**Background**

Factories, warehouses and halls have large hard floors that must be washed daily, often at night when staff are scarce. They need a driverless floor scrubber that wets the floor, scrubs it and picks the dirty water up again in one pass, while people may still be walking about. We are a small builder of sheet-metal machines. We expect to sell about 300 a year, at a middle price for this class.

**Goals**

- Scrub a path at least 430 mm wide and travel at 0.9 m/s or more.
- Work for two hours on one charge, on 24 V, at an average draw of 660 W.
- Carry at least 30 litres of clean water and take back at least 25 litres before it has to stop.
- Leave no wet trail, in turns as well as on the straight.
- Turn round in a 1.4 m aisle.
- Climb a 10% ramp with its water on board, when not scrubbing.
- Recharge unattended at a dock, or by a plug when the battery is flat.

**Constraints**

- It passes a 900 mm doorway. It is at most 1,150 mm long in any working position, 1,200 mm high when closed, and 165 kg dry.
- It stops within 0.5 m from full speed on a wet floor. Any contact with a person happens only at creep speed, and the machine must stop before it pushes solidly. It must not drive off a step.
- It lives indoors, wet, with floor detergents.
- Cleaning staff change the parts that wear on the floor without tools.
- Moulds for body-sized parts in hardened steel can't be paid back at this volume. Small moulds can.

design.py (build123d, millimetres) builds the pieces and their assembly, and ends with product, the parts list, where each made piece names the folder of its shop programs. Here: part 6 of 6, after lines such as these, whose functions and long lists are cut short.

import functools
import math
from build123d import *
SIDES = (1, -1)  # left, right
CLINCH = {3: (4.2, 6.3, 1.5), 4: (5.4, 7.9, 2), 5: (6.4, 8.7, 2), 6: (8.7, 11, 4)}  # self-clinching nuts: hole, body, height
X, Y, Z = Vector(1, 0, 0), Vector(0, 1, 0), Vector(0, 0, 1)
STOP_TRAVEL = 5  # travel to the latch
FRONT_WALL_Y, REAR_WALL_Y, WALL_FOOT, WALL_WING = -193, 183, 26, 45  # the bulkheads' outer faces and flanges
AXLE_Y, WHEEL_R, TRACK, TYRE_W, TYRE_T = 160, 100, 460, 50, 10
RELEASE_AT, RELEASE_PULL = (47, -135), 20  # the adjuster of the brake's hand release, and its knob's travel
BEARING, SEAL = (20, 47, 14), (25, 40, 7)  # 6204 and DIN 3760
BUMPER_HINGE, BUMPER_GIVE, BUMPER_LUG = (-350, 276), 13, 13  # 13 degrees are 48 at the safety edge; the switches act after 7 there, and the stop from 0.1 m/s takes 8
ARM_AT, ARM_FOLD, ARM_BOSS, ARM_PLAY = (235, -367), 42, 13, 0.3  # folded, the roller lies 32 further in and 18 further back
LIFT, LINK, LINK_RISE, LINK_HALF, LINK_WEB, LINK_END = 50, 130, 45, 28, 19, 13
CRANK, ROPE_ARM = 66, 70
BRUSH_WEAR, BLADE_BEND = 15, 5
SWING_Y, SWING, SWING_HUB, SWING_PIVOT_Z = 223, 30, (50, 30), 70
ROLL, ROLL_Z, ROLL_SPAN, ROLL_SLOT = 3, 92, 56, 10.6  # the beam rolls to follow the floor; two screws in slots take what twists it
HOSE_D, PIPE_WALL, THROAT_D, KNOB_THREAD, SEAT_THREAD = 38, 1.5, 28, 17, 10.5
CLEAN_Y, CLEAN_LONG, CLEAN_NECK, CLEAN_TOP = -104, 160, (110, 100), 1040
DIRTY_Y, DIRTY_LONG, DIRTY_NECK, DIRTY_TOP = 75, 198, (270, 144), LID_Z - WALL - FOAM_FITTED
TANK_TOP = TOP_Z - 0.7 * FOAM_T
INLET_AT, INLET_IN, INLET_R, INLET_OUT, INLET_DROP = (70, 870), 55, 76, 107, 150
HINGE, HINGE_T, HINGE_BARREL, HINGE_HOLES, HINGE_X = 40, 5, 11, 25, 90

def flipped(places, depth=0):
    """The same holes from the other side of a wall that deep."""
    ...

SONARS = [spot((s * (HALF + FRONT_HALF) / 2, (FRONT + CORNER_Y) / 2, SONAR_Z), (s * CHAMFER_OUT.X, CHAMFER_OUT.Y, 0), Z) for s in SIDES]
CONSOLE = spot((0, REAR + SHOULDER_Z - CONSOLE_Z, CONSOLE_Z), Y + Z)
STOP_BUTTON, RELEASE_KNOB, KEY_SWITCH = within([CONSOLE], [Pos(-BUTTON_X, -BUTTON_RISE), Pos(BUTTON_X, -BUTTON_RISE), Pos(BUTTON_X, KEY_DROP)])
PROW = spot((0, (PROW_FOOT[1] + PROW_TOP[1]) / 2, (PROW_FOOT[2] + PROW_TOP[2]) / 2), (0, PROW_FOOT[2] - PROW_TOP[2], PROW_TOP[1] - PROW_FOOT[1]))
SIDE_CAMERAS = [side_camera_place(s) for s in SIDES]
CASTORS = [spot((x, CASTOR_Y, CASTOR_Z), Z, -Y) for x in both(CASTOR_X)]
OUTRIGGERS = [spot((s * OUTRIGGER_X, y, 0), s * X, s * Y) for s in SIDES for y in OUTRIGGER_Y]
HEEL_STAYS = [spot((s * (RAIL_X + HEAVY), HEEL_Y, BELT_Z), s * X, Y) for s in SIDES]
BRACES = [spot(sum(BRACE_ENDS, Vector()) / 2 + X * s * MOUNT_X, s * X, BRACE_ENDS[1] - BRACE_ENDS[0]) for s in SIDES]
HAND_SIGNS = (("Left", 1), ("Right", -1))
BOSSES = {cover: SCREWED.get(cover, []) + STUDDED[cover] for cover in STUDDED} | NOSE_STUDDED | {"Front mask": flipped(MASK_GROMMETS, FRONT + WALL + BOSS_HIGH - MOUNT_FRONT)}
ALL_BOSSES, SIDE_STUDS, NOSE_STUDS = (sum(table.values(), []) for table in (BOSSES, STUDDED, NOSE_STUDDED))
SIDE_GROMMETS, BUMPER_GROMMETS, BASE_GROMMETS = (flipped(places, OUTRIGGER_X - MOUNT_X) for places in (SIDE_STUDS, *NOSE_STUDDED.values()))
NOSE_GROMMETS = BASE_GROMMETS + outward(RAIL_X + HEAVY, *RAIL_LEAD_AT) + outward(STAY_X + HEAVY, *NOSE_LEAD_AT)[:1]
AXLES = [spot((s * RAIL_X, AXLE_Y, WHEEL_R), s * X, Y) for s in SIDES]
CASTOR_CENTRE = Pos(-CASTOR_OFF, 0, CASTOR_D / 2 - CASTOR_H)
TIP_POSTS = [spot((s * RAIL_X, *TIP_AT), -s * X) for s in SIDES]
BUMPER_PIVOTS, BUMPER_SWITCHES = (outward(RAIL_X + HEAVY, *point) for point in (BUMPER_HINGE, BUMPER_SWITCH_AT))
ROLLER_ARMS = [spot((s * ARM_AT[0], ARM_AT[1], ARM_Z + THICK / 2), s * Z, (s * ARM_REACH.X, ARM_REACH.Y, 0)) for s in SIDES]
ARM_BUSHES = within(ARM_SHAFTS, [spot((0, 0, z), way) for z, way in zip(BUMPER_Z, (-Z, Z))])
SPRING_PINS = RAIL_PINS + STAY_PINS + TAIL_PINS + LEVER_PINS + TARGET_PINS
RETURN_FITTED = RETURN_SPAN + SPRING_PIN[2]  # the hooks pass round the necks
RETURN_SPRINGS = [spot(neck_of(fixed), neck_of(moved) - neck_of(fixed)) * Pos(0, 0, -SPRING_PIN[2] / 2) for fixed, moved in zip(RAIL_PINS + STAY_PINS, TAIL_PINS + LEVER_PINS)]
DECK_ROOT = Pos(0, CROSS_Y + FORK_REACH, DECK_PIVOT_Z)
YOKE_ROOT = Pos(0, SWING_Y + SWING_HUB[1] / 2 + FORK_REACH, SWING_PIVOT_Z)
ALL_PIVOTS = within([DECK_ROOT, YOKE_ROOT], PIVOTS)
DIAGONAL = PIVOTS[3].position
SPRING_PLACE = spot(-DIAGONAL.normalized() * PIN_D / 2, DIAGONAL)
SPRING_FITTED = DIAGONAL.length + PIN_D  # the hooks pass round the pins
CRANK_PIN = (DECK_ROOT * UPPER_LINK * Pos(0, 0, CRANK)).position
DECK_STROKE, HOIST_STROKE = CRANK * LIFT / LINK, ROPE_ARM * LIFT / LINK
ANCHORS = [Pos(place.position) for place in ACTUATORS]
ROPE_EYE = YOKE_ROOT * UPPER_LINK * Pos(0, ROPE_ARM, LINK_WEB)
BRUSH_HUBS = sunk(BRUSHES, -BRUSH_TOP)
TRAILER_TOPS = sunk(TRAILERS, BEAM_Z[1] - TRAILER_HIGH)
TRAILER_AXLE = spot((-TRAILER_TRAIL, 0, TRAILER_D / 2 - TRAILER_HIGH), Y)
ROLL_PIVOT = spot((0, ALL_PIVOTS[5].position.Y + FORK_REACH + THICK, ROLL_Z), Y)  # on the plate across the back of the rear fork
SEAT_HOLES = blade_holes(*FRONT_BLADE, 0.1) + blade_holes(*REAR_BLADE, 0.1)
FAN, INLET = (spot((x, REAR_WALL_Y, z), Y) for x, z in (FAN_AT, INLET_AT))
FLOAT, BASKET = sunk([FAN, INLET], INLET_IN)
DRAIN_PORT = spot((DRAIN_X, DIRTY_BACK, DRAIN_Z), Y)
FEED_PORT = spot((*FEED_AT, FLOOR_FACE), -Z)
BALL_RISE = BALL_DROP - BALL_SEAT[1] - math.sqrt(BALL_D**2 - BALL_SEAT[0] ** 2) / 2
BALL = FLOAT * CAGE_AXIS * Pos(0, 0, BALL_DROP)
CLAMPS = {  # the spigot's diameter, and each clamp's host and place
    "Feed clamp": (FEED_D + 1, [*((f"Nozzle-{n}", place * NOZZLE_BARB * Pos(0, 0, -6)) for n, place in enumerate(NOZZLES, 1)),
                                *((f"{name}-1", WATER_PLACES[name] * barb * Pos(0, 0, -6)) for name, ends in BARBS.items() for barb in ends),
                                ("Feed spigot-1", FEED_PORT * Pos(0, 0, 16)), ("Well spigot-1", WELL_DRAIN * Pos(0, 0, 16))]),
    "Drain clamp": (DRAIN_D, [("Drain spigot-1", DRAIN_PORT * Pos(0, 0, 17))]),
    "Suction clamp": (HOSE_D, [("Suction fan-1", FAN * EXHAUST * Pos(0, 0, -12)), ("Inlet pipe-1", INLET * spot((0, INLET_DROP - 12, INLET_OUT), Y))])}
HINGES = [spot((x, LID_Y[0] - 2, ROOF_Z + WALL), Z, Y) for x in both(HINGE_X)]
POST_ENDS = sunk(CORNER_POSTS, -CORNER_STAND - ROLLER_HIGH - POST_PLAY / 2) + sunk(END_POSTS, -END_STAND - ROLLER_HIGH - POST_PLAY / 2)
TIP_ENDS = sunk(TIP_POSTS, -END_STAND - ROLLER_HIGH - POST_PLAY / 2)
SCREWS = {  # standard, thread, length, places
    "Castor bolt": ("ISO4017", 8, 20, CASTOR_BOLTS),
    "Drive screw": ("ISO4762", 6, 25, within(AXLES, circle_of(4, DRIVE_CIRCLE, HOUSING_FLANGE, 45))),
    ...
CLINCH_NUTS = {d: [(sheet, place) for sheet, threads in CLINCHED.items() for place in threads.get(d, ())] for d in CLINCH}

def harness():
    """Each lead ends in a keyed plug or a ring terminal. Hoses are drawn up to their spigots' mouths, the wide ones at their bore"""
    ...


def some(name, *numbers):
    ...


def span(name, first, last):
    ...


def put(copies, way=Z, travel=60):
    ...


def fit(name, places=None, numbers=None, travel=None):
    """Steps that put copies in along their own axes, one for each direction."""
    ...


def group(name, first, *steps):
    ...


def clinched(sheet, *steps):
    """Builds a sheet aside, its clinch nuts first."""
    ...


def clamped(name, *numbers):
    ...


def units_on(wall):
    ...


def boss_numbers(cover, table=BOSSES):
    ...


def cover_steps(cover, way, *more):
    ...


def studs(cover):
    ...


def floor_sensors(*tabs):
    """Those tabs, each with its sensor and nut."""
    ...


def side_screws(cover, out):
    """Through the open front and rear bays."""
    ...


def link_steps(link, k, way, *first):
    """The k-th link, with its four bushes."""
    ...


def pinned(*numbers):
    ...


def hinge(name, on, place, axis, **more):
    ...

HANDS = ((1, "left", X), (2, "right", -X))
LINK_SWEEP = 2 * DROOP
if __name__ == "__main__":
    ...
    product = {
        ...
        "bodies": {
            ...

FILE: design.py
            "squeegee": ["Roll fork-1", "Roll plate-1", *span("Roll screw", 1, 3), *span("Roll washer", 1, 6), *some("Link pin", 6, 8), *some("Pin clip", 6, 8)],
            "squeegee roll": ["Squeegee beam-1", "Carrier plate-1", "Pivot bush-3", "Front blade-1", "Rear blade-1", "Front blade strap-1", "Rear blade strap-1", "Hose spigot-1",
                              *span("Blade insert", 1, 12), *span("Blade screw", 1, 12), *span("Roller washer", 3, 4),
                              *(f"{piece}-{n}" for piece in ("Star knob", "End post", "End roller screw", "Support castor stem", "Stem nut", "Trim knob") for n in (1, 2))],
            "stop button": ["Emergency stop head-1"],
            "brake release": ["Brake release knob-1"],
            "float ball": ["Float ball-1"],
            "lid": ["Lid-1", "Lid gasket-1", *span("Hinge moving leaf", 1, 2), *span("Lid screw", 1, 4), *span("Lid nut", 1, 4)]},

        "joins": [
            *([f"{hand} rail-1", f"{plate}-1", "weld"] for hand in ("Left", "Right") for plate in ("Castor beam", "Front cross member", "Mid cross member", "Battery tray")),  # MIG fillets
            *([f"Outrigger-{n}", "Left rail-1" if n < 3 else "Right rail-1", "weld"] for n in (1, 2, 3, 4)),
            ["Front cross member-1", "Castor beam-1", "weld"], ["Mid cross member-1", "Battery tray-1", "weld"], ["Chassis fork-1", "Front cross member-1", "weld"], ["Swing doubler-1", "Battery tray-1", "weld"],
            ["Swing post-1", "Battery tray-1", "weld"],  # 309L filler, ground flush
            ["Link fork-1", "Swing hub-1", "weld"], ["Deck tower-1", "Deck plate-1", "weld"], ["Roll plate-1", "Roll fork-1", "weld"],  # TIG
            ["Pipe flange-1", "Fan pipe-1", "weld"], ["Pipe flange-2", "Inlet pipe-1", "weld"],  # airtight, on the tank's side
            ["Feed spigot-1", "Clean tank-1", "weld"], ["Drain spigot-1", "Recovery tank-1", "weld"],  # spin welds
            *(join for n in (1, 2) for join in (
                [f"Crank arm-{n}", "Crank link-1", "weld"], [f"Anchor lug-{n}", "Mid cross member-1", "weld"], [f"Deck rim-{n}", "Deck plate-1", "weld"], [f"Tyre-{n}", f"Wheel centre-{n}", "overmould"],
                [f"Bumper stay-{n}", "Bumper bar-1", "weld"], [f"Corner bracket-{n}", f"Bumper stay-{n}", "weld"], [f"Arm peg-{n}", f"Corner bracket-{n}", "weld"], [f"Arm shaft-{n}", f"Roller arm-{n}", "weld"],
                [f"Stop pin-{n + 2}", f"{HAND_SIGNS[n - 1][0]} rail-1", "weld"], [f"Swing buffer-{n + 2}", f"Stop pin-{n + 2}", "press"],
                [f"Stop pin-{n}", "Battery tray-1", "weld"], [f"Stop arm-{n}", "Swing hub-1", "weld"],
                [f"Swing buffer-{n}", f"Stop pin-{n}", "press"], [f"Battery pad-{n}", f"Battery strap-{n}", "glue"],
                [f"Sensor tab-{n}", "Slot shelf-1", "weld"], [f"Sensor tab-{n + 2}", "Floor plate-1", "weld"], [f"Heel stay-{n}", f"{HAND_SIGNS[n - 1][0]} rail-1", "weld"], [f"Handle sleeve-{n}", "Hood-1", "press"],
                [f"Axle circlip-{n}", f"Axle-{n}", "snap"], [f"Hinge backing plate-{n}", "Hood-1", "glue"])),
            # Seals and bushes are sold oversize for H7 seats, and are drawn at the seat's size
            *(join for n in (1, 2) for join in ([f"Axle seal-{n}", f"Bearing housing-{n}", "press"], [f"Swing bush-{n}", "Swing hub-1", "press"])),
            *([f"Link bush-{4 * k + n}", link, "press"] for k, link in enumerate(("Link-1", "Crank link-1", "Link-2", "Link-3")) for n in (1, 2, 3, 4)),
            ["Eye bush-1", "Deck actuator rod-1", "press"], ["Eye bush-2", "Squeegee actuator rod-1", "press"],
            *([f"Pivot bush-{n}", host, "press"] for n, host in enumerate(("Bumper stay-1", "Bumper stay-2", "Carrier plate-1"), 1)),
            *([f"Arm bush-{n}", f"Corner bracket-{(n + 1) // 2}", "press"] for n in (1, 2, 3, 4)),
            *([f"Spring pin-{n}", host, "press"] for n, host in enumerate(["Left rail-1", "Right rail-1"] + 2 * span("Bumper stay", 1, 2) + 2 * span("Arm shaft", 1, 2), 1)),  # their raised grooves aren't drawn
            *([f"Clinch nut M{d}-{n}", f"{sheet}-1", "press"] for d in CLINCH for n, (sheet, _) in enumerate(CLINCH_NUTS[d], 1)),  # clinched: the sheet flows into an undercut
            *([f"Boss insert-{n}", f"Cover boss-{n}", "press"] for n in range(1, len(ALL_BOSSES) + 1)),  # melted in; the knurl, which is wider than the hole, isn't drawn
            # Grommets and edge seals are buttoned into their holes by a groove
            *([f"Port grommet-{n}", f"{host}-1", "press"] for n, host in enumerate(("Recovery tank", "Recovery tank", "Float cage", "Debris basket"), 1)),
            ["Filler neck seal-1", "Hood-1", "press"], ["Recovery neck seal-1", "Hood-1", "press"],
            ["Fan pipe-1", "Port grommet-3", "press"], ["Inlet pipe-1", "Port grommet-4", "press"],  # cage and basket pull off by hand
            *([f"Magnet-{n}", f"Brush hub-{(n + 2) // 3}", "glue"] for n in range(1, 7)),
            *([f"Brush keeper-{(n + 2) // 3}", f"Magnet-{n}", "magnet"] for n in range(1, 7)),
            *(join for magnet in span("Hatch magnet", 1, 4) for join in ([magnet, "Front mask-1", "glue"], ["Hatch-1", magnet, "magnet"])),
            *([f"Cover boss-{n}", f"{cover}-1", "glue"] for cover in BOSSES for n in boss_numbers(cover)),
            *([f"Side stud-{n}", f"Small grommet-{n}", "snap"] for n in range(1, len(SIDE_STUDS) + 1)),
            *([f"Nose stud-{n}", grommet, "snap"] for n, grommet in enumerate(span("Small grommet", 15, 18) + span("Nose grommet", 1, 4), 1)),
            *([cap, "Hood-1", "glue"] for cap in span("Nut cap", 1, 4)), ["Tank rest-1", "Floor plate-1", "glue"],
            *([f"Tank pad-{n}", f"{host}-1", "glue"] for n, host in enumerate(["Top plate"] * 4 + ["Front bulkhead"] * 2 + ["Rear bulkhead"] * 2, 1)),  # self-adhesive
            *([f"{piece}-1", "Front mask-1", "glue"] for piece in ("Front panel", "Wing band", "Camera window")),
            ["Light guide-1", "Wing band-1", "glue"], ["Prow window-1", "Hood-1", "glue"], ["Safety edge-1", "Bumper-1", "glue"], ["Skirt edge-1", "Left skirt-1", "glue"], ["Skirt edge-2", "Right skirt-1", "glue"], ["Lid gasket-1", "Lid-1", "glue"],
            ["Fan gasket-1", "Suction fan-1", "glue"], ["Hose spigot-1", "Squeegee beam-1", "glue"], ["Well spigot-1", "Hood-1", "glue"], ["Filler cap-1", "Clean tank-1", "rests"],
            *([f"{name}-{n}", host, "clamp"] for name, (_, seats) in CLAMPS.items() for n, (host, _) in enumerate(seats, 1)),  # over the hose
            ["Drain cuff-1", "Drain clip-1", "clamp"], ["Edge trim-1", "Floor plate-1", "clamp"]],

        "joints": [
            hinge("bumper", "frame", BUMPER_PIVOTS[0], X, range=[0, BUMPER_GIVE]),
            hinge("deck link", "frame", ALL_PIVOTS[0], X),
            hinge("deck", "deck link", ALL_PIVOTS[1], X),
            hinge("deck crank", "frame", ALL_PIVOTS[2], X),
            hinge("deck actuator", "frame", ANCHORS[0], X),
            hinge("deck lift", "deck actuator", ANCHORS[0], -Y, type="slide", range=[-BRUSH_WEAR * CRANK / LINK, DECK_STROKE]),
            hinge("squeegee swing", "frame", Pos(0, SWING_Y, WHEEL_R), Z, range=[-SWING, SWING], holds_by="load"),
            hinge("squeegee lift", "frame", ANCHORS[1], Z, type="slide", range=[-BLADE_BEND * ROPE_ARM / LINK, HOIST_STROKE]),  # as far as the rope is taut
            hinge("squeegee upper link", "squeegee swing", ALL_PIVOTS[6], X),
            hinge("squeegee lower link", "squeegee swing", ALL_PIVOTS[4], X),
            hinge("squeegee", "squeegee upper link", ALL_PIVOTS[7], X),
            hinge("squeegee roll", "squeegee", ROLL_PIVOT, Y, range=[-ROLL, ROLL], holds_by="load", after={"squeegee lift": HOIST_STROKE}),
            hinge("float ball", "frame", BALL, Z, type="slide", range=[0, BALL_RISE], holds_by="load"),
            hinge("brake release", "frame", RELEASE_KNOB, Plane(RELEASE_KNOB).z_dir, type="slide", range=[0, RELEASE_PULL], holds_by=["Brake release-1", "Brake release knob-1"]),
            hinge("stop button", "frame", STOP_BUTTON, -Plane(STOP_BUTTON).z_dir, type="slide", range=[0, STOP_TRAVEL], holds_by=["Emergency stop button-1", "Emergency stop head-1"]),
            hinge("lid", "frame", HINGES[0] * Pos(0, 0, HINGE_BARREL / 2), X, range=[0, 100], holds_by=["Hinge fixed leaf-1", "Hinge moving leaf-1"]),
            *(joint for n, hand, _ in HANDS for joint in (
                hinge(f"{hand} wheel", "frame", AXLES[n - 1], X),
                hinge(f"{hand} castor", "frame", CASTORS[n - 1], Z),
                hinge(f"{hand} castor wheel", f"{hand} castor", CASTORS[n - 1] * CASTOR_CENTRE, X),
                hinge(f"{hand} roller arm", "bumper", ROLLER_ARMS[n - 1], SIDES[n - 1] * Z, range=[0, ARM_FOLD]),
                hinge(f"{hand} corner roller", f"{hand} roller arm", POST_ENDS[n - 1], Z),
                hinge(f"{hand} tip roller", "frame", TIP_ENDS[n - 1], X),
                hinge(f"{hand} splash skirt", "deck", BRUSH_HUBS[n - 1], Z, type="slide", range=[0, BRUSH_WEAR], holds_by="load"),
                hinge(f"{hand} brush", "deck", BRUSH_HUBS[n - 1], Z),
                hinge(f"{hand} end roller", "squeegee roll", POST_ENDS[n + 1], Z),
                hinge(f"{hand} support castor", "squeegee roll", TRAILER_TOPS[n - 1], Z),
                hinge(f"{hand} support wheel", f"{hand} support castor", TRAILER_TOPS[n - 1] * TRAILER_AXLE, X)))],
        "loops": [{"between": ["deck crank", "deck"], "at": ALL_PIVOTS[3].position, "axis": X},
                  {"between": ["deck crank", "deck lift"], "at": CRANK_PIN, "axis": X},
                  {"between": ["squeegee lower link", "squeegee"], "at": ALL_PIVOTS[5].position, "axis": X}],
        "couples": [{"follows": "squeegee upper link", "drive": "squeegee lift", "ratio": LINK_SWEEP / HOIST_STROKE, "cable": True}],  # the mean ratio; the rope only pulls
        "stops": [*({"joint": "squeegee swing", "at": -s * SWING, "between": [f"Stop arm-{n}", f"Swing buffer-{n}"]} for n, s in enumerate(SIDES, 1)),
                  *({"joint": "squeegee roll", "at": s * ROLL, "between": ["Carrier plate-1", "Roll screw-2"]} for s in SIDES),
                  *({"joint": "bumper", "at": end, "between": ["Bumper stay-1", "Swing buffer-3"]} for end in (0, BUMPER_GIVE)),
                  *({"joint": f"{hand} roller arm", "at": end, "between": [f"Roller arm-{n}", f"Arm peg-{n}"]} for n, hand, _ in HANDS for end in (0, ARM_FOLD))],
        "springs": [{"copy": f"Lift spring-{n}", "from": [fixed, (root * SPRING_PLACE).position], "to": [tool, (root * SPRING_PLACE * Pos(0, 0, SPRING_FITTED)).position]}
                    for n, root, fixed, tool in ((1, DECK_ROOT, "frame", "deck"), (2, YOKE_ROOT, "squeegee swing", "squeegee"))]
        + [{"copy": f"Return spring-{n}", "from": [fixed, place.position], "to": [moved, (place * Pos(0, 0, RETURN_FITTED)).position]}
           for n, (place, fixed, moved) in enumerate(zip(RETURN_SPRINGS, ("frame", "frame", "bumper", "bumper"), ("bumper", "bumper", "left roller arm", "right roller arm")), 1)],
        "rolls": {"along": -Y, "wheels": [wheel for n, hand, _ in HANDS for wheel in ([f"{hand} wheel", f"Tyre-{n}"], [f"{hand} castor wheel", f"Castor wheel-{n}"])]},
        "drives": [
            *({"joint": f"{hand} wheel", "by": [f"Wheel gearmotor-{n}", f"Wheel gearmotor output-{n}"], "rated": 18, "peak": 30, "speed": 570, "brake": True} for n, hand, _ in HANDS),
            *({"joint": f"{hand} brush", "by": [f"Brush gearmotor-{n}", f"Brush gearmotor shaft-{n}"], "rated": 6, "peak": 12, "speed": 1080} for n, hand, _ in HANDS),
            *({"joint": f"{tool} lift", "by": [f"{tool.title()} actuator-1", f"{tool.title()} actuator rod-1"], "rated": 1000, "peak": 1000, "speed": 6, "brake": True}  # no brake but a self-locking screw
              for tool in ("deck", "squeegee"))],
        # The clean tank holds 34 litres. The float switch stops the recovery tank at 28; its ball shuts off the fan at 32.
        "carries": [{"on": [tank], "newtons": 335} for tank in ("Clean tank-1", "Recovery tank-1")],

        # Rails: battery 24 V, 80 A breaker. Behind the contactor and fuse block: two wheel drivers (30 A peak each), fan (13 A), cleaning board (18 A, 30 A peak).
        # Ahead of the contactor, on a 10 A fuse: the converter, which the key wakes, for 12 V 8 A (computer, screen, both lidars) and 5 V 4 A (cameras, sonars, inertial unit).
        # Ahead of it too, on a 3 A fuse and through the key: 24 V for the safety relay, which feeds the contactor's coil, six floor sensors and four proximity switches.
        # Each wheel's motor, brake and encoder: its driver, one cable of 8. The drivers hold acceleration to 0.5 m/s2, and speed to 0.1 m/s in reverse
        # and near anything sensed. In turns no side swings faster than that. The safety relay checks these speeds by the encoders. Backward, each wheel gets 18 N m at most.
        # Brush motors (10 A fuse and shunt each), pump, valve, light board (a PTC fuse each), both actuators, level sensor, float switch and the fan's signal: cleaning board.
        # The safety relay knows three stops; it shares a CAN bus with computer, drivers and cleaning board.
        # Protective stop (either lidar's field, safety edges, bumper and roller switches, floor sensors): its stop request ramps the wheels down at 1.5 m/s2, short of a skid;
        # safe torque off follows and the brakes close. The contactor stays in, so encoders, fan and light stay alive. Two seconds after a field clears, the computer's request
        # restarts it; after a bump or at a drop it may first only creep the other way.
        # Drive inhibit (a plug in the charge socket, the brake release pulled): safe torque off for as long as that lasts.
        # Emergency stop (stop button, or a ramp or speed not kept): safe torque off, and the contactor, watched by its mirror contact, opens; only the key resets it.
        # Charging, 20 A: the contacts are dead until the computer reports the dock over CAN and the battery closes the charge contactor.
        # The socket's poles lie straight on the battery's fused charge port, so that a flat battery is charged with the computer off.
        "cables": harness(),

        "order": [
            {"put": ["Castor beam-1"]}, clinched("Left rail", put("Stop pin-3", X)), put("@Left rail"), clinched("Right rail", put("Stop pin-4", -X)), put("@Right rail"),
            put("Front cross member-1", Z, 170), clinched("Battery tray", put("Swing doubler-1", -Z), put("Swing post-1", -Z), put(span("Stop pin", 1, 2))), put("@Battery tray", Z, 250),
            put("Mid cross member-1", Z, 150),
            *fit("Outrigger", OUTRIGGERS), *fit("Heel stay", HEEL_STAYS), put(span("Anchor lug", 1, 2), -Y), put("Chassis fork-1", Y),  # here the chassis is welded and coated
            put(span("Plate grommet", 1, 2), Y, 15), put("Apron grommet-1", X, 15), *fit("Small grommet", SIDE_GROMMETS, travel=15), *fit("Nose grommet", NOSE_GROMMETS[:6], travel=15),
            put(span("Cable gland", 1, 2), -Y, 15), put(span("Gland nut", 1, 2), Y, 15), put(span("Swing buffer", 1, 2), -Z),
            *(step for n, hand, out in HANDS for step in (
                put([f"Castor {piece}-{n}" for piece in ("plate", "fork", "wheel")], -Z),
                put([f"Wheel gearmotor-{n}", f"Wheel gearmotor output-{n}"], -Z, 100),
                group(f"{hand} hub", f"Bearing housing-{n}", put([f"Bearing {side} ring-{2 * n - 1}" for side in ("outer", "inner")], -out), put(f"Bearing spacer-{n}", -out),
                      put([f"Bearing {side} ring-{2 * n}" for side in ("outer", "inner")], -out), put(f"Axle seal-{n}", out), put(f"Axle-{n}", out, 110),
                      put(f"Axle circlip-{n}", -out), put(span("Axle key", 2 * n - 1, 2 * n), Y, 10)),
                put(f"@{hand} hub", out), *fit("Drive screw", numbers=range(4 * n - 3, 4 * n + 1)),
                group(f"{hand} drive wheel", f"Wheel centre-{n}", {"put": [f"Tyre-{n}"], "in_place": "poured"}),  # pressed and cured on in a mould
                put(f"@{hand} drive wheel", out, 80), put(f"Wheel washer-{n}", out))),
            *fit("Castor bolt"), *({"put": some("Castor nut", *range(n, 9, 2)), "path": [-13 * Z, 15 * out, -150 * Z]} for n, _, out in HANDS), *fit("Wheel bolt"),
            *fit("Tip post", TIP_POSTS), *fit("Tip roller", TIP_POSTS), put("Roller washer-6", -X), put("Roller washer-7", X), *fit("Tip roller screw"), *fit("Tip nut"),
            group("yoke", "Swing hub-1", put("Link fork-1", Y), put(span("Stop arm", 1, 2)), put("Swing bush-1", -Z), put("Swing bush-2")), put("@yoke", -Z, 100),
            put("Roller washer-5", -Z), *fit("Swing screw"),

            *link_steps("Link-1", 1, Y), *link_steps("Crank link-1", 2, Z, put(span("Crank arm", 1, 2))), *pinned(1, 3),
            group("pusher", ["Deck actuator-1", "Deck actuator rod-1"], put("Eye bush-1", X, 20)), put("@pusher"), put("Anchor pin-1", X, 40), put("Pin clip-10", -Z, 14),
            put(span("Crank sleeve", 1, 2)), put("Crank pin-1", X, 66), put("Pin clip-9", -Z, 14),
            group("brush deck", "Deck plate-1", put("Deck tower-1"), put(span("Deck rim", 1, 2), -Z), put(span("Splash skirt", 1, 2), -Z), *fit("Splash sleeve", SCREWS["Splash screw"][3]),
                  put("Splash strap-1", X, 260), put("Splash strap-2", -X, 260), *fit("Splash screw"), *fit("Splash nut"), put(span("Nozzle", 1, 2)), *fit("Nozzle nut"), *clamped("Feed clamp", 1, 2)),
            put("@brush deck", -Z, 200), *pinned(2, 4), put("Lift spring-1", Z, 3),  # each spring is stretched and hooked over two pins
            *(put([f"Brush gearmotor-{n}", f"Brush gearmotor shaft-{n}"]) for n in (1, 2)), *fit("Brush motor screw"), put(span("Brush key", 1, 2), X, 10),
            put(span("Brush hub", 1, 2), -Z), put(span("Magnet", 1, 6), -Z), put(span("Brush hub washer", 1, 2), -Z), *fit("Brush hub screw"),
            *link_steps("Link-2", 3, Y), *link_steps("Link-3", 4, Y, *fit("Rope eye", [ROPE_EYE]), *fit("Eye nut")), *pinned(5, 7), put("Lift spring-2", DIAGONAL.normalized(), 3),
            group("carrier", "Roll fork-1", put("Roll plate-1", Y), put(some("Roll washer", 1, 3, 5), Y), group("bushed carrier", "Carrier plate-1", put("Pivot bush-3", Y, 10)), put("@bushed carrier", Y),
                  put(some("Roll washer", 2, 4, 6), Y), put(span("Roll screw", 1, 3), Y)), put("@carrier", Y), *pinned(6, 8),

            put(["Swing buffer-3", "Spring pin-1"], X), put(["Swing buffer-4", "Spring pin-2"], -X), *fit("Proximity switch", flipped(BUMPER_SWITCHES)), *fit("Sensor nut", numbers=(15, 16)),
            group("bumper frame", "Bumper bar-1", *(put(f"{piece}-{n}", out) for piece in ("Bumper stay", "Corner bracket") for n, _, out in HANDS), put(span("Arm peg", 1, 2), Y),  # welded and coated
                  *(put([f"Pivot bush-{n}", *some("Spring pin", n + 2, n + 4)], out, 15) for n, _, out in HANDS), *fit("Arm bush", ARM_BUSHES),
                  put(span("Floor sensor", 1, 2), -Z), *fit("Sensor nut", numbers=(6, 7), travel=14), put(span("Proximity switch", 3, 4), Y), *fit("Sensor nut", numbers=(17, 18)),
                  put(span("Small grommet", 15, 20), -Y, 10), put("Nose grommet-7", X, 8),
                  *(step for n, hand, _ in HANDS for step in (
                      group(f"{hand} arm", f"Roller arm-{n}", put(f"Arm shaft-{n}"), *(put(f"{piece}-{n}", -Z) for piece in ("Corner post", "Corner roller", "Roller washer", "Corner roller screw")),
                            put(f"Corner nut-{n}")), put(f"@{hand} arm", -Z, 150))),
                  put(span("Arm spacer", 1, 2)), *fit("Spring pin", flipped(SPRING_PINS), range(7, 11), 35), put(span("Return spring", 3, 4), Z, 3)),
            put("@bumper frame", -Y, 130), put(span("Pivot washer", 1, 4), -Y), *fit("Pivot screw", BUMPER_PIVOTS), *fit("Pivot nut"), put("Return spring-1", X, 3), put("Return spring-2", -X, 3),
            put("Feed strainer-1", X), put(span("Feed washer", 5, 6), X), *fit("Feed screw", numbers=(5, 6)), *clamped("Feed clamp", 3, 4),
            clinched("Floor plate", *floor_sensors(3, 4), put(span("Plate grommet", 3, 4) + span("Small grommet", 13, 14), Z, 15), put(span("Cable gland", 3, 4)), put(span("Gland nut", 3, 4), -Z), put("Edge trim-1", Y)),
            put("@Floor plate"), put(span("Tank stop", 1, 2) + ["Tank rest-1"]), *fit("Floor screw"), clinched("Slot shelf", *floor_sensors(1, 2)), put("@Slot shelf"), *fit("Shelf screw"),
            clinched("Front bulkhead", put(span("Wall grommet", 1, 6), -Y, 15), put(span("Tank pad", 5, 6), Y), put("Level sensor-1", Y), *fit("Sensor nut", numbers=[5])), put("@Front bulkhead"),
            *fit("Foot screw", numbers=(1, 3, 5), travel=50),
            group("clean tank", "Clean tank-1", put("Feed spigot-1", -Z), *clamped("Feed clamp", 10)), put("@clean tank", Z, 700),
            group("recovery tank", "Recovery tank-1", put("Drain spigot-1", Y), *clamped("Drain clamp", 1), put(span("Port grommet", 1, 2), Y, 15),
                  {"put": ["Float switch-1"], "path": [-63 * Y, 155 * X, 400 * Z]}, put("Float switch nut-1", Y)), put("@recovery tank", Z, 700),
            clinched("Rear bulkhead", put(span("Wall grommet", 7, 13), Y, 15), put(span("Tank pad", 7, 8), -Y)),
            {"put": ["@Rear bulkhead"], "path": [[0, 16, 0], [0, 0, 3], [0, 40, 0], [0, 0, 60], [0, 200, 0]]}, *fit("Foot screw", numbers=(2, 4, 6), travel=80),
            put(units_on(REAR_WALL_Y), Y, 200), *fit("Unit screw", numbers=range(17, 25)),
            clinched("Top plate", put(span("Tank pad", 1, 4), -Z), put("Plate grommet-5", Z, 15)), put("@Top plate", Z, 170), *fit("Top screw", numbers=(1, 3, 5)), *fit("Top screw", numbers=(2, 4, 6), travel=45),
            *fit("Brace", BRACES), *fit("Brace screw"),
            *(step for n, hand, out in HANDS for side in [f"{hand.title()} side"] for step in (
                *cover_steps(side, out, *studs(side), *fit("Side camera", SIDE_CAMERAS, [n], 18), *fit("Sensor nut", numbers=[n + 2])), *side_screws(side, out))),
            group("outlet", "Fan pipe-1", put("Pipe flange-1", Y)), put("@outlet", Y, 70), group("inlet", "Inlet pipe-1", put("Pipe flange-2", -Y, 70)), {"put": ["@inlet"], "path": [70 * Y, -30 * Z, 200 * Y]}, *fit("Pipe screw"),
            group("float", ["Float cage-1", "Float ball-1"], put("Port grommet-3", Y, 15)), {"put": ["@float"], "path": [[0, -22, 0], [30, 0, 0], [0, 0, 360]]},
            group("basket", "Debris basket-1", put("Port grommet-4", Y, 15)), {"put": ["@basket"], "path": [[0, -22, 0], [-20, 0, 0], [0, 0, 350]]},
            put(span("Hoist arm", 1, 2), Y), *fit("Arm screw"),
            put(span("Fan mount", 1, 3), Y), group("fan", "Suction fan-1", put("Fan gasket-1", -Y)), {"put": ["@fan"], "path": [30 * Y, -35 * Z, 200 * Y]}, *fit("Fan screw"), *clamped("Suction clamp", 1, 2),
            put(["Squeegee actuator-1", "Squeegee actuator rod-1"], Y), put("Eye bush-2", X, 20), put("Anchor pin-2", X, 40), put("Pin clip-11", Z, 14),

            clinched("Scanner bracket", put(["Lidar base-2", "Lidar head-2"]), *fit("Unit screw", numbers=(27, 28))), put("@Scanner bracket", Y), {"put": span("Scanner screw", 1, 2), "path": [85 * Z, 150 * Y]},
            put(units_on(FRONT_WALL_Y), -Y), put(["Lidar base-1", "Lidar head-1"]), *fit("Unit screw", numbers=[*range(1, 17), 25, 26]),
            put(span("Board standoff", 1, 4), -Y), put("Cleaning board-1", -Y), *fit("Board screw", numbers=(1, 2, 3, 4)), put("Board guard-1", -Y), *fit("Guard screw"),
            clinched("Sensor frame", put(span("Mask grommet", 1, 4), -Y, 15), put(span("Mask standoff", 1, 2), -Y), clinched("Camera bracket"), put("@Camera bracket", Y), *fit("Bracket screw"),
                     put("Depth camera-1", -Y), *fit("Camera screw", numbers=(1, 2)), put(span("Board standoff", 5, 7), -Y), put("Light board-1", -Y), *fit("Board screw", numbers=(5, 6, 7))),
            put("@Sensor frame", -Y), *fit("Frame screw", travel=40), put("Camera perch-1"), *fit("Perch screw"), put("Prow camera-1", -Y), *fit("Camera screw", numbers=(3, 4)),

            put(span("Hood standoff", 1, 4)),
            group("roof", "Hood-1", *fit("Prow window", [PROW]), *fit("Touch screen", [CONSOLE]), *fit("Screen screw"), put(["Emergency stop button-1", "Emergency stop head-1"], Y + Z), put("Key switch-1", Y + Z),
                  put(["Brake release-1", "Brake release knob-1"], Y + Z, 70), put(["Switch nut-1", "Switch nut-2", "Emergency stop nut-1"], -Y - Z), put("Emergency stop contacts-1", -Y - Z, 20),
                  put(span("Hinge backing plate", 1, 2) + span("Nut cap", 1, 4), -Z), put(["Filler neck seal-1", "Recovery neck seal-1"], Z, 15), put("Well spigot-1", -Z), *clamped("Feed clamp", 11)),
            put("@roof", Z, 160), *fit("Hood screw"), group("push bar", "Handle-1", put(span("Handle sleeve", 1, 2), -Z)), put("@push bar", Z, 80),

            {"put": ["Handle plate-1"], "path": [-40 * Z, 80 * Y]}, *fit("Handle screw"), put("Filler cap-1"),
            group("top lid", "Lid-1", put("Lid gasket-1", -Z), *(put([f"Hinge {leaf} leaf-{n}" for leaf in ("fixed", "moving")]) for n in (1, 2)), *fit("Lid screw"), *fit("Lid nut")),
            put(span("Hinge packer", 1, 2)), put("@top lid"), *fit("Hinge screw"),

            # What is serviced goes in last: the front mask uncovers the boards and fuses, the rear panel the battery, fan and drivers, the left skirt the strainer,
            # and base cover and bumper the pump and valve
            {"put": ["Feed valve-1"], "path": [[0, -35, 0], [0, 0, 27], [0, -150, 0]]}, {"put": ["Feed pump-1"], "path": [[0, 0, 27], [20, 0, 0], [0, -160, 0]]},
            *({"put": some(piece, n, n + 1), "path": [14 * Z, 62 * X, 45 * Z, -160 * Y]} for piece in ("Feed washer", "Feed screw") for n in (1, 3)),
            *({"put": some("Feed clamp", *numbers), "path": [16 * out, 20 * Z, -160 * Y]} for numbers, out in (((5, 6, 8), X), ((7, 9), -X))),
            *cover_steps("Bumper", -Y, put("Safety edge-1", -Y), put(span("Nose stud", 1, 4), Y, 12)), *cover_steps("Base cover", -Y, put(span("Nose stud", 5, 8), Y, 12)),
            *cover_steps("Left skirt", X, *studs("Left skirt"), put("Skirt edge-1", X)), *cover_steps("Right skirt", -X, *studs("Right skirt"), put("Skirt edge-2", -X)),
            *cover_steps("Front mask", -Y, put(span("Mask stud", 1, 4), Y, 12), put("Wing band-1", Y), put("Light guide-1", -Y), put("Front panel-1", -Y), put("Camera window-1", -Y),
                         put(span("Hatch magnet", 1, 4), -Y), *fit("Sonar", SONARS), *fit("Sensor nut", numbers=(1, 2))),
            *fit("Mask screw"), put("Hatch-1", -Y),
            put("Battery-1", Y, 480), *(step for n in (1, 2) for step in (group(f"strap {n}", f"Battery strap-{n}", put(f"Battery pad-{n}", -Z)), {"put": [f"@strap {n}"], "path": [[0, 30, 0], [40 * (2 * n - 3), 0, 0], [0, 440, 0]]})),
            *fit("Strap screw"),
            group("back", "Rear panel-1", *(group(f"contact {n}", f"Charging contact-{n}", *fit("Terminal screw", numbers=[n]), *fit("Contact nut", numbers=[n])) for n in (1, 2)),
                  put("@contact 1", Y), put("@contact 2", Y), *fit("Contact screw"), put(span("Contact washer", 1, 4), -Y), *fit("Panel nut"),
                  *fit("Terminal nut"), put(["Sonar-3", "Sonar-4", "Rear camera-1", "Charge socket-1", "Drain clip-1"], Y),
                  *fit("Sensor nut", numbers=(8, 9, 10)), put("Switch nut-3", -Y), *fit("Clip screw")),
            put("@back", Y, 120), *fit("Rear screw"), put("Drain cuff-1"),

            *(put([f"Disc brush-{n}", f"Brush keeper-{n}", f"Brush bristles-{n}", f"Brush fringe-{n}"], -Z) for n in (1, 2)),
            group("squeegee beam", "Squeegee beam-1", put("Hose spigot-1"), *fit("Blade insert", SEAT_HOLES), put("Front blade-1", -Y), put("Rear blade-1", Y),
                  put("Front blade strap-1", -Y), put("Rear blade strap-1", Y), *fit("Blade screw"), put(span("End post", 1, 2)), put(span("End roller", 1, 2)), put(span("Roller washer", 3, 4)), *fit("End roller screw"),
                  *(put([f"Support castor {piece}-{n}" for piece in ("stem", "fork", "wheel")], -Z, 90) for n in (1, 2)), put(span("Stem nut", 1, 2), Z, 80), put(span("Trim knob", 1, 2))),
            put("@squeegee beam", Y, 150), put(span("Star knob", 1, 2))],

        "show": [{"move": {"deck lift": DECK_STROKE, "squeegee lift": HOIST_STROKE}, "seconds": 1},
                 {"move": {"roll": 150, "deck lift": 0, "squeegee lift": 0}, "seconds": 1},
                 {"move": {"roll": 550, "left brush": -720, "right brush": 720, "squeegee swing": 18}, "seconds": 1.3, "steady": True},
                 {"move": {"roll": 950, "left brush": -1440, "right brush": 1440, "squeegee swing": -18}, "seconds": 1.3, "steady": True},
                 {"move": {"roll": 1100, "left brush": -1800, "right brush": 1800, "squeegee swing": 0}, "seconds": 0.8},
                 {"move": {"lid": 90, "deck lift": DECK_STROKE, "squeegee lift": HOIST_STROKE}, "seconds": 1.2}],
        "tolerances": {"Axle": {"features": [{"at": [0, BEARING[0] / 2, BEARING[2]], "size": "js6"}]}, "Bearing housing": {"features": [{"at": [0, BEARING[1] / 2, BEARING[2]], "size": "H7"}]}},
        # At work: fan 300 W, brushes 200 (5 N m each under 18 kg, slowed to about 100 rpm by the cleaning board), drive 85, control 55, pump and valve 20; two hours take 86% of the pack.
        "spec": {"size": [740, 925, 1080], "grams": 140000, "volts": 24, "watts": 660, "run_hours": 2,
                 "flows": [{"of": "water", "bar": 0.1, "in": [0, CLEAN_Y, TANK_TOP], "out": (FEED_PORT * Pos(0, 0, 28)).position, "bore": 4},
                           {"of": "water", "bar": 0.1, "in": (INLET * Pos(0, INLET_DROP - 5, INLET_OUT)).position, "out": (BASKET * Pos(0, 0, 5)).position, "bore": THROAT_D},
                           {"of": "water", "bar": 0.1, "in": [0, DIRTY_Y, TANK_TOP], "out": (DRAIN_PORT * Pos(0, 0, 28)).position, "bore": 19}]},
    }
